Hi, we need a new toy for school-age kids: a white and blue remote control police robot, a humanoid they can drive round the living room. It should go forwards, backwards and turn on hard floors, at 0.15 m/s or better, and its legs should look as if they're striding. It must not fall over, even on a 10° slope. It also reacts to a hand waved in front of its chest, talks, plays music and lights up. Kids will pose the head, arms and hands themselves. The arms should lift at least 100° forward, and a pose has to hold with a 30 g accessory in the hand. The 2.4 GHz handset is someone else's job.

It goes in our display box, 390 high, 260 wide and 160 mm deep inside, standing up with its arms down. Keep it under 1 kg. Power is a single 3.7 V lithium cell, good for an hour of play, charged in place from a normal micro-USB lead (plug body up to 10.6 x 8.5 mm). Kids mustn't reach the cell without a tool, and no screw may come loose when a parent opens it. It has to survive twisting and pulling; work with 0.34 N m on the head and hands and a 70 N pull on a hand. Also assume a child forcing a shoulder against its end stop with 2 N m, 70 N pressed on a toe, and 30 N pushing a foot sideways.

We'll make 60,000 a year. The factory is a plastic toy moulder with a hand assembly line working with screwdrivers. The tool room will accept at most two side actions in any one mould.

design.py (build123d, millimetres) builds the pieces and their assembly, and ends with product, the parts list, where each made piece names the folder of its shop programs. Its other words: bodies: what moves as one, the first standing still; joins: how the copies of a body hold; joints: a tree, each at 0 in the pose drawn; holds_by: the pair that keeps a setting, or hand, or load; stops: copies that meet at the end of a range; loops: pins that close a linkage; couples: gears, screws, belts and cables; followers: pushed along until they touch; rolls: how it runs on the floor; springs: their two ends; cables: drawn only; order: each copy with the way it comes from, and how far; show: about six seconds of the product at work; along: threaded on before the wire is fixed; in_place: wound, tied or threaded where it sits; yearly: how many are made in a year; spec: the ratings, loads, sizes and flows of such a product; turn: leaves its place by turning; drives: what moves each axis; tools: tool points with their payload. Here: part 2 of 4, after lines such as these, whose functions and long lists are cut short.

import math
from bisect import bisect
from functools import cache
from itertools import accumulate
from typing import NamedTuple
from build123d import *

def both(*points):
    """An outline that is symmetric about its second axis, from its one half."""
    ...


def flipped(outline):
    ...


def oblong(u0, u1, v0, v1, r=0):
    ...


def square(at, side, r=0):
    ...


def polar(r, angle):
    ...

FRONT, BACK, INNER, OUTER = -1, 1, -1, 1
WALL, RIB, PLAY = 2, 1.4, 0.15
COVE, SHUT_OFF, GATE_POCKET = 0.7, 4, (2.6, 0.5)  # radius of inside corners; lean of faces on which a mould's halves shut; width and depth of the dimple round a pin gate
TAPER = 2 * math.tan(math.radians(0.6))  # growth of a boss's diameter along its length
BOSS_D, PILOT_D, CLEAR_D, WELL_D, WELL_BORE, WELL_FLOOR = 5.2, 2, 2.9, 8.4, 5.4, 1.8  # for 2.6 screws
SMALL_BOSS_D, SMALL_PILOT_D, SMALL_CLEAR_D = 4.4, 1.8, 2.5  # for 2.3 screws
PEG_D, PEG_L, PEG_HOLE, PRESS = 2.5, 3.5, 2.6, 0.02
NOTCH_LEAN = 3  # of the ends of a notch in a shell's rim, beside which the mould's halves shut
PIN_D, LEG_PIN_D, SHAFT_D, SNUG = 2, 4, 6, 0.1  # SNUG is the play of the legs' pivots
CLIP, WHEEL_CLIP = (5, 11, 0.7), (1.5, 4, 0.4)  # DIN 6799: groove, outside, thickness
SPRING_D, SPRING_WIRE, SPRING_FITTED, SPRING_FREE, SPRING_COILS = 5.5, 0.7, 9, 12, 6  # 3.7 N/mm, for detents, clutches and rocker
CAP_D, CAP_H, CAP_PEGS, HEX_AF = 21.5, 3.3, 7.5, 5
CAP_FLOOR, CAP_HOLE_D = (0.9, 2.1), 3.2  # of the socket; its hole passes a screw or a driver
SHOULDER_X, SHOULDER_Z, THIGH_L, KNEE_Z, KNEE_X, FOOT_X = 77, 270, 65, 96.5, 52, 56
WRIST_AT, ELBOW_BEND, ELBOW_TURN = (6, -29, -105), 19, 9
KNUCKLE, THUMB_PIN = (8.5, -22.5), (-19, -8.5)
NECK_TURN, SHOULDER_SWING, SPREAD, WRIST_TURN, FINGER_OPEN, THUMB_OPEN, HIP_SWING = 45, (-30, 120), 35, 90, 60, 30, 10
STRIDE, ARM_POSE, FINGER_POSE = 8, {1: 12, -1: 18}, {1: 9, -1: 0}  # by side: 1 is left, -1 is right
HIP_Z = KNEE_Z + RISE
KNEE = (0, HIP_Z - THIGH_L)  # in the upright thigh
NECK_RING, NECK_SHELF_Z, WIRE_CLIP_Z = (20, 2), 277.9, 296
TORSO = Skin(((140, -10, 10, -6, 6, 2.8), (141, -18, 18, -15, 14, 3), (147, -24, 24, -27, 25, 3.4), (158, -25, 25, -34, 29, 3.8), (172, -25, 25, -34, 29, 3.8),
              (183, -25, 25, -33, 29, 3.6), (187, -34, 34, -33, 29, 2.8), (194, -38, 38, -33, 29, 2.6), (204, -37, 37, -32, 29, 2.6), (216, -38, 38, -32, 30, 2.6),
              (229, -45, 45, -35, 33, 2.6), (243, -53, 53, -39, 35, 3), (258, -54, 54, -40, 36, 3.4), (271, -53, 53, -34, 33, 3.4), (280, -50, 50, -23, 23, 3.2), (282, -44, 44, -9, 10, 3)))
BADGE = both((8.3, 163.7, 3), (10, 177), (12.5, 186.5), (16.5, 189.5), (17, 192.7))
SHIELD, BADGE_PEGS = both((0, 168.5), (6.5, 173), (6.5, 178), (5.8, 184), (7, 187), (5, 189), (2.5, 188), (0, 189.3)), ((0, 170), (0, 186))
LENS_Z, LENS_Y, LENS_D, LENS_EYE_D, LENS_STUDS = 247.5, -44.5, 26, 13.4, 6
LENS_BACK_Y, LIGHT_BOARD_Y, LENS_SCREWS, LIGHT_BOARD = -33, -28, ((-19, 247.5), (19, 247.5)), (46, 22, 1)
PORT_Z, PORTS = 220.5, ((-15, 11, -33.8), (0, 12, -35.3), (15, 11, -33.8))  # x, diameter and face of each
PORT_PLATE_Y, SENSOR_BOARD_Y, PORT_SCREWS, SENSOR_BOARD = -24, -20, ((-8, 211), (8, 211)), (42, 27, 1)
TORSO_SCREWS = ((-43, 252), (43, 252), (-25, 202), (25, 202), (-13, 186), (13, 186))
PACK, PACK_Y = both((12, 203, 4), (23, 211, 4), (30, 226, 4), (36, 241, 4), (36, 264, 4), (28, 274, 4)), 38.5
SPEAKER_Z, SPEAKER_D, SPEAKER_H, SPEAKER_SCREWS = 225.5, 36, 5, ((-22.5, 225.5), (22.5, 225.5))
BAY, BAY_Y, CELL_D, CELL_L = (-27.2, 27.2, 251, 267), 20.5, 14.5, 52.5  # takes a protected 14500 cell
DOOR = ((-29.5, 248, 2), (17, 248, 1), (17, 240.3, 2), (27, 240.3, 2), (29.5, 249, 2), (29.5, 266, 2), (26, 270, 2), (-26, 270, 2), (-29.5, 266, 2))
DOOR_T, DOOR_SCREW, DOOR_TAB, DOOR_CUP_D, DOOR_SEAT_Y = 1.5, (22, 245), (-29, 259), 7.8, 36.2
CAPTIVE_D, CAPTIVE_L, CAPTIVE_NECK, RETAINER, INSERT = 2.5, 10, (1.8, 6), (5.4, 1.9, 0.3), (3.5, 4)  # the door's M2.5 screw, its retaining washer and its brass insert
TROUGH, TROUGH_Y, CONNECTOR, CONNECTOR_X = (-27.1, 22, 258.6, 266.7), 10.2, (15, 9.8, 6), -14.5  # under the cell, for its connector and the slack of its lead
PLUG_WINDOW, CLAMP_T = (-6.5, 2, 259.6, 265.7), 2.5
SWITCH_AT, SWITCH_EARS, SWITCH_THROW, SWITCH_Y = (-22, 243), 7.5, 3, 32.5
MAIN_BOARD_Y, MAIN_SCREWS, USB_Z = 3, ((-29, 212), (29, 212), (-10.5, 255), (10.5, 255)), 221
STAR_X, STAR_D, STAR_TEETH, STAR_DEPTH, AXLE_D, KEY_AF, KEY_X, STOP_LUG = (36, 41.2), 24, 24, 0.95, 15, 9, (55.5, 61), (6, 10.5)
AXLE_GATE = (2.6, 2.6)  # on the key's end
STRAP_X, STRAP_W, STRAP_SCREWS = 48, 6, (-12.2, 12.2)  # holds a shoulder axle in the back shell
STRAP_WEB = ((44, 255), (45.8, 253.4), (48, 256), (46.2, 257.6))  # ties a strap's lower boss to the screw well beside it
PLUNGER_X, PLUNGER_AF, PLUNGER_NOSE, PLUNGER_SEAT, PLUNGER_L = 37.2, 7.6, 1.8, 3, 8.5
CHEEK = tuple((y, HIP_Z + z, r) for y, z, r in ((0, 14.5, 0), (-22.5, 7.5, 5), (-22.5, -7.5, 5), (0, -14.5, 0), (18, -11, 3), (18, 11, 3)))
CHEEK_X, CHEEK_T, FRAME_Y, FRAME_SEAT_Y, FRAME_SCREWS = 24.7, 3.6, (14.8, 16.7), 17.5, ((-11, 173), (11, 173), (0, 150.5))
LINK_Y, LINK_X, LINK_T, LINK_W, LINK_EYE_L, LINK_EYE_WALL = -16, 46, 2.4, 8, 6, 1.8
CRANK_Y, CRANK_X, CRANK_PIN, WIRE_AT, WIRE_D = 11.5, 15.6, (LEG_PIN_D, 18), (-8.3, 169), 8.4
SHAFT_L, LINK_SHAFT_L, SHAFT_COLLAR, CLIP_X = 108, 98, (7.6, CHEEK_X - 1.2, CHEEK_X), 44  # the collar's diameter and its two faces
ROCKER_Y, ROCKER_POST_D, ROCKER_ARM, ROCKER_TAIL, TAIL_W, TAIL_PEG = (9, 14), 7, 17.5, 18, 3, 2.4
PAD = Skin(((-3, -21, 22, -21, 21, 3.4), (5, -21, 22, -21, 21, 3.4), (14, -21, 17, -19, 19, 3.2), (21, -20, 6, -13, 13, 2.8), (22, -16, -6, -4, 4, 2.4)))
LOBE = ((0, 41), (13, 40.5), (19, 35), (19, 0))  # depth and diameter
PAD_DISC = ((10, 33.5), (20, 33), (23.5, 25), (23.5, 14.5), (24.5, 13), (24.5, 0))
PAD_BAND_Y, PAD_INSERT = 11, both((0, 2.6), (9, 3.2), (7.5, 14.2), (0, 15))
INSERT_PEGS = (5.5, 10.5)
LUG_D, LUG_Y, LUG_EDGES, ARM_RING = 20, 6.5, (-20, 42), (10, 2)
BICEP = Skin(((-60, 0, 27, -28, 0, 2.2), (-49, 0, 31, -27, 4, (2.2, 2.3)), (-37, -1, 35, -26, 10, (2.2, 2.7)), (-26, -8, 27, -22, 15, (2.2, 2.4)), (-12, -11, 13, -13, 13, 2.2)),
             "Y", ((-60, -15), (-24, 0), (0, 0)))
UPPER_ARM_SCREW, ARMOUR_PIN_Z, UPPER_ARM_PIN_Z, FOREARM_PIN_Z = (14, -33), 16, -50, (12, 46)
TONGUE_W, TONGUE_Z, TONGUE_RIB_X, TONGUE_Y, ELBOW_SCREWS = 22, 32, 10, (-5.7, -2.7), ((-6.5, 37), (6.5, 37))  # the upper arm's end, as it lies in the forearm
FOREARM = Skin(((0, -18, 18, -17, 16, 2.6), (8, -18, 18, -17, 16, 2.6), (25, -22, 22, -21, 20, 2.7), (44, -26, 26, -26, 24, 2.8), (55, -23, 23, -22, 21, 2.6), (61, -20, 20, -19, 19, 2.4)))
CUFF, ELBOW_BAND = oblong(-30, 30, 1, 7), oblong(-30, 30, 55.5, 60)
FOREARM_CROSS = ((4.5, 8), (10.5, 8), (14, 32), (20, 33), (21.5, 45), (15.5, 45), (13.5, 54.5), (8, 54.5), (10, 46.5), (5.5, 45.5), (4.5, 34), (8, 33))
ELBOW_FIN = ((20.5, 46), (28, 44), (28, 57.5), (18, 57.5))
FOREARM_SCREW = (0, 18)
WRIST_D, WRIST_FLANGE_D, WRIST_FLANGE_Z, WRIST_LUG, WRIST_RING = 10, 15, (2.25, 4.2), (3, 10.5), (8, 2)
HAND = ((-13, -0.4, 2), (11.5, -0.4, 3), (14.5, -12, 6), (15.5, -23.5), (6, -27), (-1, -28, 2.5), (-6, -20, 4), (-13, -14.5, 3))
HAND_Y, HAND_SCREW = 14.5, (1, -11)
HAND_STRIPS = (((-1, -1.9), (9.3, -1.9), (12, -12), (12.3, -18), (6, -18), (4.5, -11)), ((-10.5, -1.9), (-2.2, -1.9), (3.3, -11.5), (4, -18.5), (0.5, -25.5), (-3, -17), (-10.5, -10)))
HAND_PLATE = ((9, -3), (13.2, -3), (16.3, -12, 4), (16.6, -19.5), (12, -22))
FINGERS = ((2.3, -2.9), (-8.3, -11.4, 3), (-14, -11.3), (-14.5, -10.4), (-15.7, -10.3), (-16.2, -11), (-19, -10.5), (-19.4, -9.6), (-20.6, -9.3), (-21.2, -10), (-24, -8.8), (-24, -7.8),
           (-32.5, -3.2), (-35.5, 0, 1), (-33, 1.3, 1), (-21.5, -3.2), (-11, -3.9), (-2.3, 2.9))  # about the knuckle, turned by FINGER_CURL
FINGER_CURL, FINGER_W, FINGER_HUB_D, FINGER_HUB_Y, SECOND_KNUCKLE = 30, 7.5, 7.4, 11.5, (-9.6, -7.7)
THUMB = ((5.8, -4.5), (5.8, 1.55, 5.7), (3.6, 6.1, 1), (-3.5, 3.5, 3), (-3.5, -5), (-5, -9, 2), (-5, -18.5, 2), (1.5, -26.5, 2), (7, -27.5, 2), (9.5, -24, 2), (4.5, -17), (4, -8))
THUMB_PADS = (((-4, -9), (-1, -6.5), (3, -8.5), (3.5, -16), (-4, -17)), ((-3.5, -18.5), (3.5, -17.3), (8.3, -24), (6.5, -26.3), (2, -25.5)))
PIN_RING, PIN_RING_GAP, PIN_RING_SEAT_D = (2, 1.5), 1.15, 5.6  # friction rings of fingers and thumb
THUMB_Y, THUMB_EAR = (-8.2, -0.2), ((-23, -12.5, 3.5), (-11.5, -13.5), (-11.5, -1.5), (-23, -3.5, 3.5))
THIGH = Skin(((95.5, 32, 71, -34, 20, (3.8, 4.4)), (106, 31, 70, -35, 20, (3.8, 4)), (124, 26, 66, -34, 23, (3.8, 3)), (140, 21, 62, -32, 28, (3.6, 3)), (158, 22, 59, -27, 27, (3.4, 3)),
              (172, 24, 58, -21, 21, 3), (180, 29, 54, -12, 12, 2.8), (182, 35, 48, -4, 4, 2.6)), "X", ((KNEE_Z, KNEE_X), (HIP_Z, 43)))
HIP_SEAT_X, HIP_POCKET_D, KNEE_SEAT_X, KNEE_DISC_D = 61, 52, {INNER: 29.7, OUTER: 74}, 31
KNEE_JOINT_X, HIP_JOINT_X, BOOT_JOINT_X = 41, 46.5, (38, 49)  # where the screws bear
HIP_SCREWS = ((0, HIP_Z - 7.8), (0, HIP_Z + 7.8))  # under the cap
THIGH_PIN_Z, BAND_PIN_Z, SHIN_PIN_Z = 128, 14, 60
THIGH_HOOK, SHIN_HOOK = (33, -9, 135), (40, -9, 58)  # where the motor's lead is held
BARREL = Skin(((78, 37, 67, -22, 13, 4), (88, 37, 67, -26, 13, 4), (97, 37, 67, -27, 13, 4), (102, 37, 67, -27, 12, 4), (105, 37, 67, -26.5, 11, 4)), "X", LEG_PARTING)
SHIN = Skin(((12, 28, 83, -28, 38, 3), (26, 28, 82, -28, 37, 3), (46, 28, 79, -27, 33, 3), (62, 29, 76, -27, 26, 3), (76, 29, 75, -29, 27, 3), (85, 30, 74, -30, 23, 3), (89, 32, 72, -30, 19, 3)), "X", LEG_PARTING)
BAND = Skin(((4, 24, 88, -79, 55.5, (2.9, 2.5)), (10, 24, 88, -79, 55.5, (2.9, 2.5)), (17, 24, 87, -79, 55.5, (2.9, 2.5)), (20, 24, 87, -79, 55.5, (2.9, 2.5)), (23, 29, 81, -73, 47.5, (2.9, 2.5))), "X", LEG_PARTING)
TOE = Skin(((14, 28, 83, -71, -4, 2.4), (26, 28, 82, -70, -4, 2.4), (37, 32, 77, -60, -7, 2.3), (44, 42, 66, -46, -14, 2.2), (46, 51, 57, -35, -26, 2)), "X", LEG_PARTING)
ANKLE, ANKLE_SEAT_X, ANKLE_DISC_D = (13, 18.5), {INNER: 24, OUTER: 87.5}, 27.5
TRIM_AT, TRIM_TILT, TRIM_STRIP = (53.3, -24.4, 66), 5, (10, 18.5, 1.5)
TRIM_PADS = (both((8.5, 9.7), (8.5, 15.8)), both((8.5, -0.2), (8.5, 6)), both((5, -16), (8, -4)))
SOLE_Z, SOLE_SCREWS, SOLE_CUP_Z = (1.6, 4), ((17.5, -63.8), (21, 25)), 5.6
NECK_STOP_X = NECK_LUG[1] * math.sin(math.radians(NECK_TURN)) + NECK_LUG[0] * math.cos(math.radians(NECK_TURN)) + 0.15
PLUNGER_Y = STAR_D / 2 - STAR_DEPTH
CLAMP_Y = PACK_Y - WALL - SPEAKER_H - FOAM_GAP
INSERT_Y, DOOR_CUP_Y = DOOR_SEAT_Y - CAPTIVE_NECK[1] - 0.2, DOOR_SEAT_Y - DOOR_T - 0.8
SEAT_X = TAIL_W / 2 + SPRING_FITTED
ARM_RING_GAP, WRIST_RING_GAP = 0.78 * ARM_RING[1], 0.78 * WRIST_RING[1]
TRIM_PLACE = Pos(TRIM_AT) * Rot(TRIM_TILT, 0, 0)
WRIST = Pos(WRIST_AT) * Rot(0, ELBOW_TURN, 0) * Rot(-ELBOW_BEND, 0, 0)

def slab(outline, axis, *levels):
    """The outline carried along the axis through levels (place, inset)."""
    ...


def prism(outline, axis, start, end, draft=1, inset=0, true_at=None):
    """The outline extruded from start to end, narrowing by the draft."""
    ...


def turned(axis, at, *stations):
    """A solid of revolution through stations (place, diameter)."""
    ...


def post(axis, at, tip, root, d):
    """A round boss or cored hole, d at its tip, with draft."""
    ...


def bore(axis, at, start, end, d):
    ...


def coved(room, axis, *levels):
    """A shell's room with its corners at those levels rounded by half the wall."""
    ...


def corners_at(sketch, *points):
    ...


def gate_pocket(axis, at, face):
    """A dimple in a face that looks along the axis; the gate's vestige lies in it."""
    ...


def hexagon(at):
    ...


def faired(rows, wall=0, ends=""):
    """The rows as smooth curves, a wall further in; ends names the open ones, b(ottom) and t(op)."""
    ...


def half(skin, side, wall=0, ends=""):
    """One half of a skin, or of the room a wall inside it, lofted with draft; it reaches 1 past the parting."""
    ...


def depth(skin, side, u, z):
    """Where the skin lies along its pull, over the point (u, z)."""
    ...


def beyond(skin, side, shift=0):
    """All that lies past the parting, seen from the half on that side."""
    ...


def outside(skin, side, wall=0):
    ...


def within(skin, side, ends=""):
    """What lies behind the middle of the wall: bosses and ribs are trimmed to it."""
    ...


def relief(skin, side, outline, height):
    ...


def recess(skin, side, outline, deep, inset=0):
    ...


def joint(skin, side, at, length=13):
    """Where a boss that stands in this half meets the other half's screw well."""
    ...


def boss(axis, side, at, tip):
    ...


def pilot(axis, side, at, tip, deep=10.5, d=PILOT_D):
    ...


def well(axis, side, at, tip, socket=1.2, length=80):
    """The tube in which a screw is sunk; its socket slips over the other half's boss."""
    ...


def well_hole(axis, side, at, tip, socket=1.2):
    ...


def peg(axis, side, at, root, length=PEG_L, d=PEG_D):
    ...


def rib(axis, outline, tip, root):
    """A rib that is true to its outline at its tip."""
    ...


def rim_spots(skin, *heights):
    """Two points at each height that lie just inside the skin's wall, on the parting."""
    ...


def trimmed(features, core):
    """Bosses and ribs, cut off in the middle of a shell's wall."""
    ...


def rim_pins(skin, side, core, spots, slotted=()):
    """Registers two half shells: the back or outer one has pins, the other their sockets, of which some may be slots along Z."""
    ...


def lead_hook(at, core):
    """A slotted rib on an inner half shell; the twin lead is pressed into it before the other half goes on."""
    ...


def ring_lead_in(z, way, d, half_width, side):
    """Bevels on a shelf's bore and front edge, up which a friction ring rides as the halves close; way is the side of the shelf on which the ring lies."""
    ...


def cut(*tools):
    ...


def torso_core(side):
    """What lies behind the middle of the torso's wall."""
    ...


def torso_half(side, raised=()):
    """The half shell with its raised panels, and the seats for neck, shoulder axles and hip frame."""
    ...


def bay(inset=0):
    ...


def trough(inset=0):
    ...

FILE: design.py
def make_back_shell():
    inner, (sx, sz) = PACK_Y - WALL, SWITCH_AT
    ears = [(sx + s * SWITCH_EARS, sz) for s in (-1, 1)]
    posts = [(at, MAIN_BOARD_Y) for at in MAIN_SCREWS[:2]] + [(at, FRAME_SEAT_Y) for at in FRAME_SCREWS] + [(at, CLAMP_Y) for at in SPEAKER_SCREWS]
    cup, guides = DOOR_CUP_Y, [(s * PLUNGER_X, SHOULDER_Z) for s in (-1, 1)]
    straps = [(s * STRAP_X, SHOULDER_Z + z) for s in (-1, 1) for z in STRAP_SCREWS]
    with BuildPart() as piece:
        add(torso_half(BACK))
        inside = [well("Y", BACK, at, joint(TORSO, FRONT, at)) for at in TORSO_SCREWS] + [boss("Y", BACK, *p) for p in posts] + [bay(-1.6)]
        inside += [post("Y", at, SWITCH_Y - 2, PACK_Y, SMALL_BOSS_D) for at in ears] + [post("Y", (0, SPEAKER_Z), inner - 3, PACK_Y, SPEAKER_D + 3)]
        inside += [post("Y", DOOR_SCREW, y, PACK_Y, d) for y, d in ((INSERT_Y - INSERT[1] - 1.2, 2 * INSERT[0]), (INSERT_Y - 1.6, RETAINER[0] + 3.6), (cup - 1.6, DOOR_CUP_D + 3.4))]
        inside += [post("Y", at, 0, 36, SMALL_BOSS_D) for at in straps] + [rib("Y", oblong(x - 1, x + 1, z + 1.5, z + 4), 0, 36) for x, z in straps if z > SHOULDER_Z]
        inside += [rib("Y", o, 0.5, 36) for o in (STRAP_WEB, flipped(STRAP_WEB))]
        inside += [rib("Y", square(at, PLUNGER_AF + 3, 2), STAR_D / 2 + 0.9, 38) for at in guides]
        inside += [rib("Y", oblong(s * (STAR_X[0] - 3), s * (STAR_X[0] - 0.6), SHOULDER_Z + k * (STOP_LUG[0] - 1.2), SHOULDER_Z + k * (STOP_LUG[1] + 1)), 0, 38) for s in (-1, 1) for k in (-1, 1)]  # shoulder stops
        inside += [rib("Y", oblong(s * NECK_STOP_X, s * (NECK_STOP_X + RIB), NECK_SHELF_Z - 0.6, 284), 7, 30) for s in (-1, 1)]  # neck stops
        inside += [prism(DOOR, "Y", PACK_Y, PACK_Y - DOOR_T - 1.8, 1, -1.8)]
        add([trimmed(inside, torso_core(BACK)), trough(-1.6), *(post("Y", at, MAIN_BOARD_Y, BAY_Y - 0.8, BOSS_D) for at in MAIN_SCREWS[2:])])
        seats = [bay(), trough(), prism(DOOR, "Y", PACK_Y - DOOR_T, PACK_Y + 1, -1, -0.2), post("Y", (0, SPEAKER_Z), inner, inner - 4, SPEAKER_D + 2 * PLAY)]
        seats += [rib("Y", square(at, PLUNGER_AF + 0.2, 1), PLUNGER_Y + PLUNGER_L + 1.5, STAR_D / 2 + 0.3) for at in guides]
        seats += [post("Y", at, PLUNGER_Y + PLUNGER_SEAT + SPRING_FITTED, STAR_D / 2 + 2, SPRING_D + 0.3) for at in guides]
        holes = [well_hole("Y", BACK, at, joint(TORSO, FRONT, at)) for at in TORSO_SCREWS]
        holes += [pilot("Y", BACK, at, tip, min(max(depth(TORSO, BACK, *at), PACK_Y * (at in SPEAKER_SCREWS)) - tip - 1.6, 19)) for at, tip in posts]
        holes += [pilot("Y", BACK, at, MAIN_BOARD_Y, 15.5) for at in MAIN_SCREWS[2:]] + [pilot("Y", BACK, at, SWITCH_Y - 2, 6.6, SMALL_PILOT_D) for at in ears]
        holes += [pilot("Y", BACK, at, 0, 7.5 if at[1] > SHOULDER_Z else 12, SMALL_PILOT_D) for at in straps]
        holes += [turned("Y", DOOR_SCREW, (INSERT_Y - INSERT[1] - 2, CLEAR_D), (INSERT_Y - INSERT[1], CLEAR_D), (INSERT_Y - INSERT[1], INSERT[0]), (INSERT_Y, INSERT[0]), (INSERT_Y, RETAINER[0] + 0.3),
                         (cup, RETAINER[0] + 0.4), (cup, DOOR_CUP_D + 0.5), (PACK_Y + 1, DOOR_CUP_D + 0.6))]
        windows = [prism(oblong(-w, w, SPEAKER_Z + 4 * k - 0.9, SPEAKER_Z + 4 * k + 0.9, 0.8), "Y", inner - 1, PACK_Y + 1, 0) for k, w in zip(range(-3, 4), (8, 12, 14, 15, 14, 12, 8))]
        windows += [prism(oblong(sx - 3.3, sx + 3.3, sz - 1.8, sz + 1.8), "Y", inner - 1, PACK_Y + 1, 0)]
        windows += [prism(oblong(*PLUG_WINDOW, 1), "Y", TROUGH_Y + 1, TROUGH_Y - 3, 0)]  # passes the plug of the lead to the main board
        windows += [prism(oblong(DOOR_TAB[0] - 1, BAY[0] + 0.5, DOOR_TAB[1] - 3.3, DOOR_TAB[1] + 3.3), "Y", PACK_Y + 1, BAY_Y - 3, 0.6)]  # way for the door's tab and the cell's lead
        cut(*seats, *holes, *windows)
    return piece.part


def make_battery_door():
    x, z = DOOR_TAB
    under = PACK_Y - DOOR_T
    with BuildPart() as piece:
        add(prism(DOOR, "Y", under, PACK_Y))
        add(prism(oblong(x - 0.4, x + 1.2, z - 3, z + 3), "Y", under + 0.5, under - 3.2, 0))  # tab that hooks under the shell
        add(prism(oblong(x - 2.2, x, z - 3, z + 3), "Y", under - 2, under - 3.2, 0))
        add(post("Y", DOOR_SCREW, DOOR_CUP_Y, under + 0.5, DOOR_CUP_D))  # sinks the screw's head
        cut(turned("Y", DOOR_SCREW, (DOOR_CUP_Y - 0.1, RETAINER[0] + 0.4), (DOOR_CUP_Y + 0.2, RETAINER[0] - 3 * PRESS), (DOOR_SEAT_Y - DOOR_T, RETAINER[0] - 3 * PRESS)))  # seat of the retaining washer
        cut(well_hole("Y", BACK, DOOR_SCREW, DOOR_SEAT_Y - WELL_FLOOR, 0))
    return piece.part


def make_axle_strap():
    """Holds a shoulder axle down against its detent spring until the chest is on."""
    r, w, (low, high) = AXLE_D / 2 + 0.1, STRAP_W / 2, STRAP_SCREWS
    with BuildPart() as piece:
        add(bore("X", (0, 0), -w - 1, w + 1, 2 * (r + WALL)) & prism(oblong(-w, w, low, high), "Y", 0, -12))
        add(prism(oblong(-w, w, low - 2.4, high + 2.4, 2), "Y", 0, -WALL))
        cut(bore("X", (0, 0), -w - 1, w + 1, 2 * r), *(bore("Y", (0, z), -4, 1, SMALL_CLEAR_D) for z in STRAP_SCREWS))
    return piece.part


def make_speaker_clamp():
    x = SPEAKER_SCREWS[1][0]
    with BuildPart() as piece:
        add(prism(oblong(-x - 3.5, x + 3.5, SPEAKER_Z - 3.5, SPEAKER_Z + 3.5, 3), "Y", CLAMP_Y, CLAMP_Y - CLAMP_T))
        cut(*(bore("Y", at, CLAMP_Y - 4, CLAMP_Y + 1, CLEAR_D) for at in SPEAKER_SCREWS))
    return piece.part


def make_lens_bezel():
    """Two dark rings joined by round studs; it stands on its flange at z = 0."""
    high = LENS_BACK_Y - 1.2 - LENS_Y
    with BuildPart() as piece:
        with BuildSketch(Plane.XZ):
            Polygon((11.85, 0.3), (12.15, 0), (14.5, 0), (14.5, 1.2), (LENS_D / 2 + 0.05, 1.2), (LENS_D / 2 - 0.05, high + 0.3), (11.7, high + 0.3), align=None)
            Polygon((LENS_EYE_D / 2 + 0.1, high - 0.8), (LENS_EYE_D / 2 + 0.5, high - 1.2), (8.3, high - 1.2), (8.1, high + 1.2), (LENS_EYE_D / 2 + 0.15, high + 1.2), align=None)
        revolve(axis=Axis.Z)
        with BuildSketch(Plane.XY.offset(high - 1.2)):
            with PolarLocations(10.1, LENS_STUDS):
                Circle(2.3)
        extrude(amount=1.4)
        with Locations((0, 0, high + 0.2)), PolarLocations(10.1, LENS_STUDS):
            Hole(0.9, 3)
        add(prism(oblong(-0.9, 0.9, 12.4, 14.2), "Z", 0.6, 4))  # key
    return piece.part


def make_chest_lens():
    high = LENS_BACK_Y - 1.2 - LENS_Y - 1.3
    r = LENS_EYE_D / 2
    with BuildPart() as piece:
        with BuildSketch(Plane.XZ) as section:
            with BuildLine():
                Polyline((0, high + 2), (2, high + 2), (r - 1.7, high + 0.6), (r - 1.5, high - 1.5), (10, high - 1.5), (10.3, -1.2), (14.5, -1.2), (14.5, 0), (11.6, 0), (11.45, high), (r, high), (r - 0.05, high + 2))
                ThreePointArc((r - 0.05, high + 2), (r / 2, high + 3.5), (0.6, high + 4))
                Polyline((0.6, high + 4), (0, high + 4), (0, high + 2))
            make_face()
            fillet(corners_at(section, (10, high - 1.5), (11.6, 0), (r, high)), COVE)
        revolve(axis=Axis.Z)
        with BuildSketch(Plane.XY.offset(-1.2)):
            with PolarLocations(13, 2, 0):
                Rectangle(2, 4.4)
        extrude(amount=LENS_BACK_Y - LIGHT_BOARD_Y, taper=1)  # feet on which the light board bears
    return piece.part


def make_port_insert():
    """Each tube reaches down to the sensor board, so that no light passes from the emitters to the receiver."""
    back = PORT_PLATE_Y + RIB
    with BuildPart() as piece:
        add(prism(both((11.5, PORT_Z - 13, 3), (11.5, PORT_Z - 4), (17, PORT_Z - 4), (17, PORT_Z + 4)), "Y", back, PORT_PLATE_Y))
        add([turned("Y", (x, PORT_Z), (SENSOR_BOARD_Y, d), (back, d + 0.1), (face + 0.4, d - 0.1), (face, d - 0.9)) for x, d, face in PORTS])
        add([post("Y", at, SENSOR_BOARD_Y, back - 0.5, BOSS_D) for at in PORT_SCREWS])
        for x, d, face in PORTS:
            stop = ((face + 3.5, 5.4), (face + 2.3, 5.4)) if x else ()  # narrows an emitter's beam
            cut(turned("Y", (x, PORT_Z), (SENSOR_BOARD_Y + 1, d - 2.3), (face + 3.5, d - 3), *stop, (face + 2, d - 3.6), (face - 0.5, d - 2.4)))
        cut(*(bore("Y", at, -30, -18, SMALL_CLEAR_D) for at in PORT_SCREWS))
    return piece.part


def make_badge():
    with BuildPart() as piece:
        add([relief(TORSO, FRONT, BADGE, 1.5), relief(TORSO, FRONT, SHIELD, 2.3)])
        cut(half(TORSO, FRONT, -0.05))
        add([peg("Y", BACK, at, depth(TORSO, FRONT, *at) - 0.1) for at in BADGE_PEGS])
    return piece.part


def make_shoulder_axle():
    """Star wheel, journal and square key, on the shoulder axis."""
    pitch, phase, lug = 360 / STAR_TEETH, ARM_POSE[1] - sum(SHOULDER_SWING) / 2, 89.8 - (SHOULDER_SWING[1] - SHOULDER_SWING[0]) / 2
    with BuildPart() as piece:
        with BuildSketch(Plane.YZ.offset(STAR_X[0])):
            Polygon(*(polar(STAR_D / 2 - (STAR_DEPTH + 0.18) * (t == 0), (k + t) * pitch + phase) for k in range(STAR_TEETH) for t in (0, 0.43, 0.57)), align=None)
        extrude(amount=STAR_X[1] - STAR_X[0])
        add(turned("X", (0, 0), (STAR_X[1], AXLE_D), (KEY_X[0] - 0.4, AXLE_D - 0.3), (KEY_X[0], AXLE_D - 1)))
        with BuildSketch(Plane.YZ.offset(KEY_X[0])):
            RectangleRounded(KEY_AF, KEY_AF, 0.5)
        extrude(amount=KEY_X[1] - KEY_X[0], taper=0.5)
        add(prism([polar(r, 180 + s * lug) for r, s in zip((*STOP_LUG, *STOP_LUG[::-1]), (-1, -1, 1, 1))], "X", STAR_X[0] + 0.5, STAR_X[0] - 3, 0.5, true_at=STAR_X[0] - 1))
        cut(post("X", (0, 0), KEY_X[0] - 3, STAR_X[0] - 1, AXLE_D - 4.6), bore("X", (0, 0), 45, 62, 2.4), gate_pocket("X", AXLE_GATE, KEY_X[1]))
        cut(post("X", (0, 0), STAR_X[0] + WALL, STAR_X[1] + 1, STAR_D - 5) - post("X", (0, 0), STAR_X[1] + 2, STAR_X[0], AXLE_D + 0.02))  # cores the star wheel
    return piece.part


def make_detent_plunger():
    """A square cup round the spring, long enough not to cock."""
    width = PLUNGER_AF / 2 - 0.4
    with BuildPart() as piece:
        add(prism(square((0, 0), PLUNGER_AF, 1), "Z", PLUNGER_L, PLUNGER_NOSE, 0.5, true_at=(PLUNGER_NOSE + PLUNGER_L) / 2))
        add(prism(both((0.2, 0), (2.3, PLUNGER_NOSE + 0.05)), "X", -width, width, 0))
        cut(post("Z", (0, 0), PLUNGER_SEAT, PLUNGER_L + 1, SPRING_D + 0.2))
    return piece.part


# ======== Hips ========


def arc_slot(r, angle, d, start, end):
    """A slot along X in which a pin of d at (r, angle) round the hip swings by HIP_SWING each way."""
    swing = HIP_SWING - math.degrees(PLAY / r)
    ends = [(u, HIP_Z + v) for u, v in (polar(r, angle + s * swing) for s in (-1, 1))]
    web = [(u, HIP_Z + v) for u, v in (polar(r + way * (d / 2 + 0.3), angle + way * s * swing) for way in (-1, 1) for s in (-1, 0, 1))]
    return prism(web, "X", start, end, 0).fuse(*(bore("X", at, start, end, d + 0.4) for at in ends))


def pivot_bore(at, floor, mouth, d):
    """A drafted bore along X, d at its far end, with a lead-in."""
    way, wide = math.copysign(1, mouth - floor), d + TAPER * abs(mouth - floor)
    return turned("X", at, (floor, d), (mouth - way * 0.4, wide), (mouth + way * 0.1, wide + 1))


def cheek_room(s):
    """What lies outward of a cheek's drafted inner face."""
    return rib("Y", oblong(s * (CHEEK_X - CHEEK_T), s * 60, HIP_Z - 20, HIP_Z + 20), -26, 20)


def cheek_holes(s):
    """Both shafts are pressed in from the left, until their collars seat. The motor's lead drops into a notch, which the shells close."""
    start, end, (y, z) = s * (CHEEK_X - CHEEK_T - 1), s * (CHEEK_X + 1), WIRE_AT
    d, (collar_d, seat, _) = SHAFT_D - 2 * PRESS, SHAFT_COLLAR
    mouth = ((seat - 0.3, d), (seat, d + 0.6), (seat, collar_d + 0.2), (end, collar_d + 0.3)) if s > 0 else ((end, d),)
    fits = [turned("X", (u, HIP_Z), (start, d), *mouth) for u in (0, LINK_Y)]
    return [*fits, prism(oblong(y - 3, y + 3, z - 3, z + 9, 2.5), "X", end, start, 0.6), arc_slot(CRANK_Y, 0, LEG_PIN_D + 0.4, start, end)]


def make_hip_frame():
    """Its cheeks fill the openings in the pelvis's sides, which so take the legs' moments."""
    x, (front, back), top = CHEEK_X - 1.5, FRAME_Y, HIP_Z + ROCKER_TAIL + 2.4
    with BuildPart() as piece:
        add(prism(both((6, HIP_Z - 14, 3), (18, HIP_Z - 10.4), (19.5, HIP_Z - 9.6), (x, HIP_Z - 9.5), (x, HIP_Z + 9.5), (20.3, HIP_Z + 9.6), (SEAT_X + 3, top + 0.1)), "Y", back, front))
        add(prism(both((5.5, HIP_Z - 13.3, 3), (17, HIP_Z - 9, 2), (17, HIP_Z + 11, 2), (14.3, HIP_Z + 15.2, 2)), "Y", back - 0.3, FRAME_SEAT_Y, 5))  # stiffens the web between the cheeks
        for s in (-1, 1):
            add(prism(CHEEK, "X", s * (CHEEK_X - CHEEK_T - 1), s * CHEEK_X, 0.6) & cheek_room(s))
            add([rib("Y", oblong(s * start, s * x, HIP_Z + z - 0.7, HIP_Z + z + 0.7), tip, front + 0.3) for start, z, tip in ((5, -8.6, -12), (8, 8.6, 3.5))])
            add(rib("Y", oblong(s * SEAT_X, s * (SEAT_X + 2.4), top - 5.1, top - 0.1), ROCKER_Y[0] - 0.5, front + 0.3))  # seat of a centring spring
        add([post("Y", (0, HIP_Z), ROCKER_Y[0] - 0.2, front + 0.5, ROCKER_POST_D), post("Y", (0, HIP_Z), ROCKER_Y[1] + 0.2, front + 0.5, ROCKER_POST_D + 3)])
        cut(*cheek_holes(-1), *cheek_holes(1), pilot("Y", BACK, (0, HIP_Z), ROCKER_Y[0] - 0.2, 9), *(bore("Y", at, 5, 20, CLEAR_D) for at in FRAME_SCREWS))
    return piece.part


def make_rocker():
    """Its crowned forks take the thighs' crank pins, so that the legs swing against each other, and its tail stands between the centring springs."""
    gap, floor, reach, (front, back), pin = (LEG_PIN_D + SNUG) / 2, CRANK_X - 0.6, ROCKER_ARM + 2, ROCKER_Y, TAIL_PEG / 2
    beam = both((0, -6), (floor, -5.5), (reach, -4.6), (reach, -gap - 0.4), (ROCKER_ARM, -gap), (floor, -gap - 0.4), (floor, gap + 0.4), (ROCKER_ARM, gap), (reach, gap + 0.4), (reach, 4.6), (floor, 5.5),
                (TAIL_W / 2, 6), (TAIL_W / 2, ROCKER_TAIL + SPRING_D / 2))
    pocket = oblong(ROCKER_POST_D / 2 + 2.2, floor - 2.2, -3.3, 3.3, 1)
    with BuildPart() as piece:
        add(prism(beam, "Y", back, front, 0.6, true_at=CRANK_Y))
        add(prism(oblong(-7.3, 7.3, ROCKER_TAIL - pin, ROCKER_TAIL + pin), "Y", CRANK_Y + pin, CRANK_Y - pin))  # pegs that guide the springs
        cut(*(prism(o, "Y", front - 1, back - WALL) for o in (pocket, flipped(pocket))), post("Y", (0, 0), front - 0.2, back + 1, ROCKER_POST_D + SNUG))
    return piece.part


def make_link():
    """Keeps the boot upright; its upper eye is at the origin. Its cross section is stiff both ways."""
    w, eye = LINK_W / 2, LINK_EYE_L / 2
    with BuildPart() as piece:
        add(prism(both((w - 1, -THIGH_L), (w - 1, 10 - THIGH_L), (w, 22 - THIGH_L), (w, 0)), "X", -LINK_T / 2, LINK_T / 2))
        add(slab(oblong(-LINK_T / 2, LINK_T / 2, -THIGH_L, 0), "X", (0.2 - eye, 0.05), (-LINK_T / 2, 0), (eye - 0.2, 0.08)))
        for z, d in ((0, SHAFT_D), (-THIGH_L, LEG_PIN_D)):
            outer, hole = d + 2 * LINK_EYE_WALL, d + SNUG
            add(turned("X", (0, z), (-eye, outer - 0.1), (-LINK_T / 2, outer), (eye - 1, outer - 0.1), (eye, outer - 1)))
            cut(turned("X", (0, z), (-eye - 0.1, hole + 0.8), (0.3 - eye, hole), (eye + 0.1, hole)))
    return piece.part


def shaft(d, start, end, collar, clip=None, grooves=()):
    """A pointed steel shaft along Z, with a collar and grooves for E-clips."""
    with BuildPart() as piece:
        add(turned("Z", (0, 0), (start, 0.85 * d), (start + 0.1 * d, d), (end - 0.1 * d, d), (end, 0.85 * d)))
        add(bore("Z", (0, 0), *collar[1:], collar[0]))
        for z in grooves:
            cut(bore("Z", (0, 0), z, z + clip[2] + 0.05, d + 1) - bore("Z", (0, 0), z - 1, z + 2, clip[0]))
    return piece.part


def hip_grooves():
    return -CLIP_X - CLIP[2] - 0.05, CLIP_X


def make_hip_shaft():
    return shaft(SHAFT_D, -SHAFT_L / 2, SHAFT_L / 2, SHAFT_COLLAR, CLIP, hip_grooves())


def make_link_shaft():
    return shaft(SHAFT_D, -LINK_SHAFT_L / 2, LINK_SHAFT_L / 2, SHAFT_COLLAR)


# ======== Arms ========


def lobe(side, inset=0):
    """The round cheek under the armour's dome, or the room in it."""
    stations = [(side * (y - inset if y else -bool(inset)), d - 2 * inset) for y, d in LOBE[:-1]]
    return turned("Y", (0, 0), *stations) & prism(oblong(-30, 30, -30, 2), "Y", -side * 2, side * 30, 0)


def pad_disc(side, inset=0):
    stations = PAD_DISC[:3] if inset else PAD_DISC[:-1]
    return turned("Y", (0, 0), *((side * (y - inset), d - 2 * inset) for y, d in stations))


def pad_hub():
    """The armour's flat against the torso."""
    face = KEY_X[0] - SHOULDER_X + 0.1
    return turned("X", (0, 0), (face, 13.5), (face + 0.15, 19), (face + 3.5, 19))


@cache
def armour_core(side):
    inset = 0.6 * WALL
    return within(PAD, side).fuse(lobe(side, inset), pad_disc(side, inset))


def sector(first, last, r):
    """An outline that fans out from the origin; angles count from straight down, outward."""
    return ((0, 0), *(polar(r, a - 90) for a in (first, (first + last) / 2, last)))


def armour_openings(side):
    """The arm's slot, the seat of the axle's key and the holes for the insert's pegs."""
    return [prism(sector(LUG_EDGES[0], LUG_EDGES[1] + SPREAD, 36), "Y", side * (LUG_Y + 0.7), -side, -NOTCH_LEAN, -0.12),
            prism(tuple(polar((KEY_AF + 0.1) / math.sqrt(2), a) for a in range(0, 360, 90)), "X", -25, -15, 0), *(bore("X", (0, z), 10, 25, PEG_HOLE) for z in INSERT_PEGS)]


def armour_half(side):
    with BuildPart() as piece:
        add([outside(PAD, side), lobe(side), pad_disc(side), pad_hub() - beyond(PAD, side)])
        add(outside(PAD, side, -0.8) & prism(oblong(-18.5, 30, -2.4, 30), "Y", 0, side * PAD_BAND_Y))
        cut(half(PAD, side, WALL))
        cut(lobe(side, WALL), pad_disc(side, WALL))
        add(rib("Y", oblong(-20.5, KEY_X[1] - SHOULDER_X - 0.1, -7.5, 7.5), 0, side * 22) & armour_core(side))  # the axle's washer bears on it
        add([rib("Y", oblong(-19, -5.1, z - RIB / 2, z + RIB / 2), side * (LUG_Y + 2), side * 24) & armour_core(side) for z in (-3.8, 3.8)])  # carry the arm's pull from the pivot to the key
        add(rib("Y", ((-19, -6.7), (-15.6, -6.7), (-12.6, -12.4), (-15, -12.4)), 0, side * 22) & armour_core(side))  # thickens the wall under the key
        cut(*armour_openings(side))
        face = LUG_Y + (ARM_RING_GAP if side == BACK else 0.05)
        add((turned("Y", (0, 0), (side * face, 14.2), (side * 25, 15)) - post("Y", (0, 0), side * 26, side * (face - 1), 10.6)) & armour_core(side))  # thrust ring for the arm's lug
        rim_pins(PAD, side, armour_core(side), rim_spots(PAD, ARMOUR_PIN_Z))
    return piece.part


@cache
def make_left_armour_front():
    tip = FRONT * (LUG_Y + 4)
    with BuildPart() as piece:
        add(armour_half(FRONT))
        add(boss("Y", FRONT, (0, 0), tip) & armour_core(FRONT))
        cut(pilot("Y", FRONT, (0, 0), tip), prism(hexagon((0, 0)), "Y", -23, -26, -3, -0.6))
    return piece.part


@cache
def make_left_armour_back():
    tip = FRONT * (LUG_Y + 4)
    with BuildPart() as piece:
        add(armour_half(BACK))
        add(well("Y", BACK, (0, 0), tip) & armour_core(BACK))  # the upper arm swings on it
        cut(well_hole("Y", BACK, (0, 0), tip))
    return piece.part


def pad_face(z):
    """How far out the armour's band lies at that height."""
    return min(faired(PAD.rows, -0.8), key=lambda r: abs(r[0] - z))[2]


def make_shoulder_insert():
    with BuildPart() as piece:
        add(outside(PAD, BACK, -2.1) & prism(PAD_INSERT, "X", 5, 30, 0.8, 0, 18))
        cut(half(PAD, BACK, -0.85))
        mirror(about=Plane.XZ)
        add([peg("X", -1, (0, z), pad_face(z) + 0.2, PEG_L + 0.5) for z in INSERT_PEGS])
    return piece.part


def lug(side, inset=0):
    """The upper arm's flat end, which swings in the armour."""
    r, (first, last) = LUG_D / 2, LUG_EDGES
    start, end = -side * bool(inset), side * (LUG_Y - inset)
    tongue = (polar(11, first - 90), polar(22.5, first - 90), polar(23.5, first - 78), polar(29, (first + last) / 2 - 90), polar(27, last - 90), polar(11, last - 90), (3, -3), (-3.5, -5))
    return turned("Y", (0, 0), (start, 2 * (r - inset)), (end, 2 * (r - inset) - 0.3)) + prism(tongue, "Y", start, end, 0.6, inset, 0)


def armour_room(side, inset=0):
    return turned("Y", (0, 0), (-side * 16, 42 + 2 * inset), (side * 30, 44 + 2 * inset))


@cache
def upper_arm_core(side):
    inset = 0.6 * WALL
    return (half(BICEP, side, inset) - armour_room(side, inset)).fuse(lug(side, inset), beyond(BICEP, side, 0.4))


def upper_arm_half(side):
    room = (half(BICEP, side, WALL) - armour_room(side, WALL)).solid()
    floor, _, _, roof = room.faces().sort_by(SortBy.AREA)[-1].edges().sort_by(Axis.Z)
    with BuildPart() as piece:
        add([outside(BICEP, side) - armour_room(side), lug(side) - beyond(BICEP, side)])
        cut(room.fillet(WALL / 2, [floor, roof]), lug(side, WALL))
        add(post("Y", (0, 0), 0, side * (LUG_Y - 1), WELL_D + 3.6))
        cut(post("Y", (0, 0), side * (LUG_Y + 1), -side, WELL_D + 0.6))
        rim_pins(BICEP, side, within(BICEP, side), rim_spots(BICEP, UPPER_ARM_PIN_Z))
    return piece.part


def in_upper_arm(at, y):
    """Where a point of the forearm lies in the upper arm, seen along Y."""
    x, _, z = (WRIST * Pos(at[0], y, at[1])).position
    return x, z


def forearm_layer(front, back):
    return WRIST * prism(oblong(-30, 30, 20, 70), "Y", front, back, 0)

def tongue_strip(x0, x1):
    """The outline, seen along the upper arm's pull, of a strip that runs up the forearm into the upper arm's floor."""
    top = BICEP.rows[0][0] + 1.2
    low = [in_upper_arm((x, TONGUE_Z), TONGUE_Y[1]) for x in (x0, x1)]
    return (*low, *((x + (top - z) * math.tan(math.radians(ELBOW_TURN)), top) for x, z in low[::-1]))


def tongue():
    """The ribbed plate under the upper arm that two of the forearm's screws clamp."""
    (front, back), w = TONGUE_Y, TONGUE_W / 2
    plate = prism(tongue_strip(-w, w), "Y", -10, -35, 0.6, true_at=-18) & forearm_layer(front, back)
    web = WRIST * prism(((back - 0.5, TONGUE_Z + 1), (front, TONGUE_Z + 1), (front - 3.8, 45), (front - 3.8, 55), (back - 0.5, 55)), "X", -15, 15, 0)
    ribs = [web & prism(tongue_strip(x - 0.6, x + 0.6), "Y", -10, -30, 0.6, true_at=-25) for x in (-TONGUE_RIB_X, 0, TONGUE_RIB_X)]
    slant = (back - front) * math.sin(math.radians(ELBOW_BEND)) / 2
    holes = [in_upper_arm(at, (front + back) / 2) for at in ELBOW_SCREWS]
    return plate.fuse(*ribs).cut(*(prism(oblong(x - CLEAR_D / 2, x + CLEAR_D / 2, z - CLEAR_D / 2 - slant, z + CLEAR_D / 2 + slant, 1.4), "Y", -40, -5, 0) for x, z in holes))


@cache
def make_left_upper_arm_front():
    tip = joint(BICEP, FRONT, UPPER_ARM_SCREW, 11)
    with BuildPart() as piece:
        add(upper_arm_half(FRONT))
        add([boss("Y", FRONT, UPPER_ARM_SCREW, tip) & within(BICEP, FRONT), tongue()])
        cut(pilot("Y", FRONT, UPPER_ARM_SCREW, tip, 8.5))
    return piece.part


@cache
def make_left_upper_arm_back():
    tip = joint(BICEP, FRONT, UPPER_ARM_SCREW, 11)
    with BuildPart() as piece:
        add(upper_arm_half(BACK))
        add(well("Y", BACK, UPPER_ARM_SCREW, tip) & within(BICEP, BACK))
        cut(well_hole("Y", BACK, UPPER_ARM_SCREW, tip))
    return piece.part


def forearm_openings():
    """For the wrist and the upper arm."""
    top = prism(oblong(-30, 30, -30, 30), "Z", 58, 63, 0)
    return [bore("Z", (0, 0), -2, 3, WRIST_D + 2 * PLAY), *((WRIST.inverse() * half(BICEP, side, -0.2)) & top for side in (FRONT, BACK))]


def forearm_half(side):
    shelf = WRIST_FLANGE_Z[1] + WRIST_RING_GAP
    with BuildPart() as piece:
        add([outside(FOREARM, side), relief(FOREARM, side, CUFF, 1), relief(FOREARM, side, ELBOW_BAND, 0.6)])
        if side == FRONT:
            cut(recess(FOREARM, side, FOREARM_CROSS, 0.8))
        else:
            add(relief(FOREARM, side, ELBOW_FIN, 1.6))
        cut(half(FOREARM, side, WALL))
        add(rib("Y", oblong(-7.5, 7.5, shelf + 0.05, shelf + RIB), 0, side * 20) & within(FOREARM, side))  # presses the wrist's friction ring
        for opening in forearm_openings():
            cut(opening)
        cut(bore("Z", (0, 0), 4, 9, WRIST_RING[0] + 3 * PLAY))
        cut(*ring_lead_in(shelf + 0.05, -1, WRIST_RING[0] + 3 * PLAY, 8, side))
        rim_pins(FOREARM, side, within(FOREARM, side), rim_spots(FOREARM, *FOREARM_PIN_Z))
    return piece.part


def forearm_joints(side):
    """Each screw's place, where that half's boss or well ends, and the depth of the well's socket; at the elbow the upper arm's tongue lies between the two."""
    return [(FOREARM_SCREW, joint(FOREARM, FRONT, FOREARM_SCREW, 17), 1.2), *((at, TONGUE_Y[side > 0], 0) for at in ELBOW_SCREWS)]


@cache
def make_left_forearm_front():
    with BuildPart() as piece:
        add(forearm_half(FRONT))
        add([boss("Y", FRONT, at, tip) & within(FOREARM, FRONT) for at, tip, _ in forearm_joints(FRONT)])
        add([rib("Y", oblong(s * 8.6, s * 10, 1, 9), -7.3, -20) & within(FOREARM, FRONT) for s in (-1, 1)])  # carry the hand's pull into the wall
        cut(*(pilot("Y", FRONT, at, tip, 14.5) for at, tip, _ in forearm_joints(FRONT)))
    return piece.part


@cache
def make_left_forearm_back():
    with BuildPart() as piece:
        add(forearm_half(BACK))
        add([well("Y", BACK, *j) & within(FOREARM, BACK) for j in forearm_joints(BACK)])
        add([rib("Y", oblong(s * 8, s * 10, 1, WRIST_FLANGE_Z[1]), WRIST_LUG[0] + 0.05, 20) & within(FOREARM, BACK) for s in (-1, 1)])  # wrist stops
        cut(*(well_hole("Y", BACK, *j) for j in forearm_joints(BACK)))
    return piece.part


# ======== Hands ========


def hand_body(side, inset=0):
    return slab(HAND, "Y", (-side * bool(inset), inset), (side * (HAND_Y - 2.5 - inset / 2), inset + 0.3), (side * (HAND_Y - inset), inset + 1.3 - inset / 3))


def finger_way():
    """The fan through which the fingers swing; its two edges are their stops."""
    closed = math.degrees(math.atan2(SECOND_KNUCKLE[1], SECOND_KNUCKLE[0])) + FINGER_CURL
    r, opened, corners = FINGER_HUB_D / 2 + 0.22, closed + FINGER_OPEN, []
    for angle, way in ((closed, -1), (opened, 1)):
        (u, v), (du, dv) = polar(r, angle + 90 * way), polar(18, angle)
        corners += [(u, v), (u + du, v + dv)][::-way]
    return tuple((KNUCKLE[0] + u, KNUCKLE[1] + v) for u, v in corners)


def finger_room(side):
    """The fan through a hand's half; it widens towards the parting."""
    slope = math.tan(math.radians(NOTCH_LEAN))
    return slab(finger_way(), "Y", (-side, 0.12 - slope * (FINGER_HUB_Y + 1)), (side * FINGER_HUB_Y, 0.12), (side * 18, 0.19))


def thumb_ear(side):
    start = THUMB_Y[0] - 0.05 if side == FRONT else 0
    return prism(THUMB_EAR, "Y", start, start + side * 2.6) + turned("Y", THUMB_PIN, (start + side, 5.8), (start + side * 3, 5.6), (start + side * 3.6, 4))


def hand_half(side):
    low, high = WRIST_FLANGE_Z
    stub = turned("Z", (0, 0), (-2, WRIST_D), (low - 0.1, WRIST_D), (low, WRIST_FLANGE_D), (high - 0.1, WRIST_FLANGE_D), (high, WRIST_RING[0]), (high + 3.5, WRIST_RING[0]), (high + 4, WRIST_RING[0] - 0.8))
    with BuildPart() as piece:
        add([hand_body(side), prism(HAND_PLATE, "Y", 0, side * 10.5), stub - beyond(FOREARM, side), thumb_ear(side)])
        if side == FRONT:
            add([slab(o, "Y", (-HAND_Y + 1, 0), (-HAND_Y - 0.2, 0.05), (-HAND_Y - 0.9, 0.6)) for o in HAND_STRIPS])
            add(prism(oblong(THUMB_PIN[0] + 6.1, -11.6, -12.9, -2.9), "Y", 0, THUMB_Y[0] - 0.5, -0.6))  # the thumb's stop face
            add(prism(oblong(-WRIST_LUG[0], WRIST_LUG[0], low + 0.3, high - 0.2), "Y", -WRIST_D / 2, -WRIST_LUG[1], 0.6, true_at=-WRIST_LUG[1]))  # stop lug
        cut(hand_body(side, WALL), bore("Z", (0, 0), -4, 10, WRIST_RING[0] - 3.4))
        cut(finger_room(side), bore("Y", KNUCKLE, -side, side * (FINGER_HUB_Y + 1), FINGER_HUB_D + 0.6))
        ear = FINGER_HUB_Y + PLAY
        add(turned("Y", KNUCKLE, (side * ear, 10.6), (side * 15.4, 10.4), (side * 16.2, 8.6), (side * 16.2, 6), (side * 15.4, 5.4)))
        cut(bore("Y", KNUCKLE, side * 5, side * 14.15, PIN_D + 0.04), bore("Y", THUMB_PIN, THUMB_Y[0] - 2.1, 2, PIN_D + 0.04))
    return piece.part


@cache
def make_left_hand_front():
    with BuildPart() as piece:
        add(hand_half(FRONT))
        add(post("Y", HAND_SCREW, -4, 1 - HAND_Y, BOSS_D))
        cut(pilot("Y", FRONT, HAND_SCREW, -4, 8.5))
    return piece.part


@cache
def make_left_hand_back():
    with BuildPart() as piece:
        add(hand_half(BACK))
        add(well("Y", BACK, HAND_SCREW, -4, length=HAND_Y + 3))
        cut(well_hole("Y", BACK, HAND_SCREW, -4))
    return piece.part


def make_fingers():
    """Four fingers in one, with the knuckle pin on the Y axis."""
    edge = 2 * FINGER_W
    with BuildPart() as piece:
        add([prism(((1.9, -2.4), (-8.3, -10.6), (-14, -9.8), (-23, -7.6), (-32, -2.6), (-32, 0.4), (-21.5, -3.7), (-11, -4.4), (-1.9, 2.4)), "Y", 1 - edge, edge - 1, 0),
             *(prism(FINGERS, "Y", k * FINGER_W + 0.4 * (k > -2), (k + 1) * FINGER_W - 0.4 * (k < 1), 0) for k in range(-2, 2))])
        cut(*(bore("Y", (0, 0), s * FINGER_HUB_Y, s * 17, 11.2) for s in (-1, 1)))
        add(bore("Y", (0, 0), -FINGER_HUB_Y - 0.1, FINGER_HUB_Y, FINGER_HUB_D + 0.1))
        add([turned("Y", SECOND_KNUCKLE, (s * (edge - 1), 6.8), (s * (edge + 0.8), 6.4), (s * (edge + 0.8), 4.4), (s * (edge + 0.3), 4), (s * (edge + 0.9), 2)) for s in (-1, 1)])
        floor = prism(((-3.5, -3.3), (-9, -8.6), (-14, -8.4), (-22, -6.4), (-26, -3), (-26, 5), (-3.5, 5)), "Y", -20, 20, 0)
        for k in range(-2, 2):  # each finger is cored from inside
            y0, y1 = k * FINGER_W + 1.3 + 0.6 * (k == -2), (k + 1) * FINGER_W - 1.3 - 0.6 * (k == 1)
            cut(prism(oblong(-24, -6.9, y0, y1), "Z", 4, -12, 0.6) & floor, prism(oblong(-8, -3.9, max(y0, -10.5), min(y1, 10.5)), "Z", 4, -12, 0.6) & floor)
        cut(*(post("Y", (0, 0), 0, s * 13, PIN_D + PLAY) for s in (-1, 1)), bore("Y", (0, 0), FINGER_HUB_Y + PLAY - PIN_RING_GAP, 13, PIN_RING_SEAT_D))
    return piece.part


@cache
def make_left_thumb():
    front, back = THUMB_Y
    with BuildPart() as piece:
        add(prism(THUMB, "Y", back, front, 0.6))
        add([slab(o, "Y", (front + 0.5, 0), (front - 0.3, 0.05), (front - 1.6, 1.1)) for o in THUMB_PADS])
        cut(prism(((-2, -4), (-3, -9.5), (-3, -18), (2.5, -24.7), (6, -25.3), (7, -24), (2.5, -17.7), (2.2, -8), (3, -4)), "Y", back + 1, front + 1.5))
        cut(post("Y", (0, 0), front - 0.5, 1, PIN_D + PLAY), bore("Y", (0, 0), -PIN_RING_GAP, 1, PIN_RING_SEAT_D))
    return piece.part


# ======== Legs ========


def disc(at, side, seat, root, d, inset=0):
    """A round boss on a leg's side. Outside it carries a blue cap; inside, the cap's shape is moulded on."""
    stations = [(root - side * 3 * bool(inset), d - 2 * inset), (seat - side * (2.5 + inset / 2), d - 0.2 - 2 * inset), (seat - side * inset, CAP_D + 2 - inset)]
    if side == INNER and not inset:
        stations += [(seat, 19.5), (seat - 1.7, 18.5), (seat - 1.7, 13.5), (seat - 0.7, 13), (seat - 0.7, 11.5), (seat - 2.1, 10)]
    return coved(turned("X", at, *stations), "X", *(x for x, _ in stations[1:] if inset == WALL))


def disc_holes(at, side, seat, turn=90):
    if side == INNER:
        return [prism(hexagon(at), "X", seat - 0.4, seat - 3, -3)]
    return [bore("X", (at[0] + u, at[1] + v), seat - 4, seat + 1, PEG_HOLE) for u, v in (polar(CAP_PEGS, turn), polar(-CAP_PEGS, turn))]


def cap_post(at, seat):
    """What a cap is screwed down on."""
    return post("X", at, seat + CAP_FLOOR[0], seat - 1, 6)


def cap_pilot(at, seat):
    return pilot("X", INNER, at, seat + CAP_FLOOR[0], 5.8, SMALL_PILOT_D)


def knee_disc(side, inset=0):
    return disc(KNEE, side, KNEE_SEAT_X[side], KNEE_X + side * 15.5, KNEE_DISC_D, inset)


def hip_disc(inset=0):
    return disc((0, HIP_Z), OUTER, HIP_SEAT_X, HIP_SEAT_X - 8, CAP_D + 6, inset)


def hip_pocket(inset=0):
    """Room for the pelvis."""
    return turned("X", (0, HIP_Z), (15, HIP_POCKET_D + 1 + 2 * inset), (CHEEK_X + 0.7 + inset, HIP_POCKET_D + 2 * inset))


@cache
def thigh_core(side):
    inset = 0.6 * WALL
    room = half(THIGH, side, inset, "b")
    room = room + hip_disc(inset) if side == OUTER else room - hip_pocket(inset)
    return room.fuse(knee_disc(side, inset), beyond(THIGH, side, 0.4))


def thigh_half(side):
    with BuildPart() as piece:
        add([outside(THIGH, side), knee_disc(side)])
        if side == OUTER:
            add(hip_disc())
            cut(hip_disc(WALL), half(THIGH, side, WALL, "b"))
        else:
            cut(hip_pocket(), half(THIGH, side, WALL, "b") - hip_pocket(WALL))
        cut(knee_disc(side, WALL))
        seat = KNEE_SEAT_X[side]
        add(post("X", KNEE, KNEE_X + side * 15.2, seat - side, 11.6))  # bears on the barrel's side
        if side == INNER:
            cut(post("X", KNEE, seat + WALL, KNEE_X - 14, 8.8))
        rim_pins(THIGH, side, thigh_core(side), rim_spots(THIGH, THIGH_PIN_Z))
    return piece.part


@cache
def make_left_thigh_inner():
    """The hip's bearing stands out beyond the rim, so that its E-clip goes on in the open."""
    face, crank = CHEEK_X + 0.7, (CRANK_Y, HIP_Z)
    with BuildPart() as piece:
        add(thigh_half(INNER))
        add([post("X", KNEE, KNEE_JOINT_X, KNEE_SEAT_X[INNER] + 1, BOSS_D), post("X", (0, HIP_Z), CLIP_X - 0.1, face + 1, SHAFT_D + 3.6), *(post("X", at, HIP_JOINT_X, face + 1, BOSS_D) for at in HIP_SCREWS)])
        add(rib("X", oblong(-1.2, 1.2, HIP_SCREWS[0][1], HIP_SCREWS[1][1]), CLIP_X - 1, face + 1))  # ties the three bosses together
        add([post("X", (0, HIP_Z), face - 0.5, face + 1, SHAFT_D + 4), post("X", crank, CRANK_X + CRANK_PIN[1] + 1.4, face + 1, LEG_PIN_D + 4)])
        add(post("X", (LINK_Y, HIP_Z), face + 4.2, face + 1, 15) & thigh_core(INNER))  # the slot in it stops the swing on the link's shaft
        cut(pilot("X", INNER, KNEE, KNEE_JOINT_X, 9), *(pilot("X", INNER, at, HIP_JOINT_X, 14) for at in HIP_SCREWS), *disc_holes(KNEE, INNER, KNEE_SEAT_X[INNER]))
        cut(turned("X", (0, HIP_Z), (face - 0.6, SHAFT_D + 1), (face - 0.1, SHAFT_D + SNUG), (face + 2, SHAFT_D + SNUG), (CLIP_X + 1, SHAFT_D + SNUG + TAPER * (CLIP_X - face))),
            turned("X", crank, (face - 0.1, LEG_PIN_D + 0.8), (face + 0.4, LEG_PIN_D - 2 * PRESS), (face + 5.4, LEG_PIN_D - 2 * PRESS), (CRANK_X + CRANK_PIN[1], LEG_PIN_D - 5 * PRESS)))
        cut(prism(oblong(-9, 9, HIP_Z - CLIP[1] / 2 - 0.2, HIP_Z + CLIP[1] / 2 + 0.2), "X", CLIP_X - 0.1, HIP_JOINT_X + 1, -0.6))  # way for the E-clip
        cut(arc_slot(-LINK_Y, 180, SHAFT_D, 20, face + 5), turned("X", WIRE_AT, (face - 0.1, WIRE_D + 1), (face + 0.5, WIRE_D), (face + 1.5, WIRE_D), (face + 5, WIRE_D + 0.8)))
        lead_hook(THIGH_HOOK, thigh_core(INNER))
    return piece.part


@cache
def make_left_thigh_outer():
    socket = KNEE_JOINT_X - (KNEE_X - 15.5)
    with BuildPart() as piece:
        add(thigh_half(OUTER))
        add(well("X", OUTER, KNEE, KNEE_JOINT_X, socket, KNEE_SEAT_X[OUTER] - KNEE_JOINT_X - 1))  # the knee's pivot
        add([*(well("X", OUTER, at, HIP_JOINT_X, length=HIP_SEAT_X - HIP_JOINT_X - 1) for at in HIP_SCREWS), post("X", (0, HIP_Z), CLIP_X + 1.5, HIP_SEAT_X - 1, SHAFT_D + 3.6)])
        add(cap_post((0, HIP_Z), HIP_SEAT_X))
        cut(well_hole("X", OUTER, KNEE, KNEE_JOINT_X, socket), *(well_hole("X", OUTER, at, HIP_JOINT_X) for at in HIP_SCREWS), pivot_bore((0, HIP_Z), SHAFT_L / 2 + 0.6, CLIP_X + 1.5, SHAFT_D + SNUG))
        cut(*disc_holes(KNEE, OUTER, KNEE_SEAT_X[OUTER]), *disc_holes((0, HIP_Z), OUTER, HIP_SEAT_X, 0), cap_pilot((0, HIP_Z), HIP_SEAT_X))
    return piece.part


def ankle_disc(side, inset=0):
    return disc(ANKLE, side, ANKLE_SEAT_X[side], FOOT_X + side * 20, ANKLE_DISC_D, inset)


def knee_room(side, inset=0):
    """Room for the thigh's knee disc, and for the gate's vestige on its rim."""
    return turned("X", (0, KNEE_Z), (KNEE_X + side * (14.6 - inset), KNEE_DISC_D + 1 + 2 * inset), (KNEE_X + side * 35, KNEE_DISC_D + 1.6 + 2 * inset))


def boot_rooms(side, inset):
    return [half(BAND, side, inset, "b"), half(SHIN, side, inset) - knee_room(side, inset), half(TOE, side, inset), half(BARREL, side, inset, "bt"), ankle_disc(side, inset)]


@cache
def boot_core(side):
    core = beyond(SHIN, side, 0.4)
    for room in boot_rooms(side, 0.6 * WALL):
        core += room
    return core


def sole_lugs(side):
    return [(FOOT_X + side * x, y) for x, y in SOLE_SCREWS]


def trim_openings():
    """The windows of the shin trim and the slot for its strip."""
    width, height, thick = TRIM_STRIP
    windows = [prism(((0, o[0][1] - 0.2), *o[:2], (0, o[1][1] + 0.2), *o[2:]), "Y", 0.5, -9, 0, -0.2) for o in TRIM_PADS]
    slot = slab(oblong(-0.07, thick + 0.07, -height - 0.1, height + 0.1), "X", (-width - 0.1, 0), (0, -0.12), (width + 0.1, 0))
    return [TRIM_PLACE * w for w in (*windows, slot)]
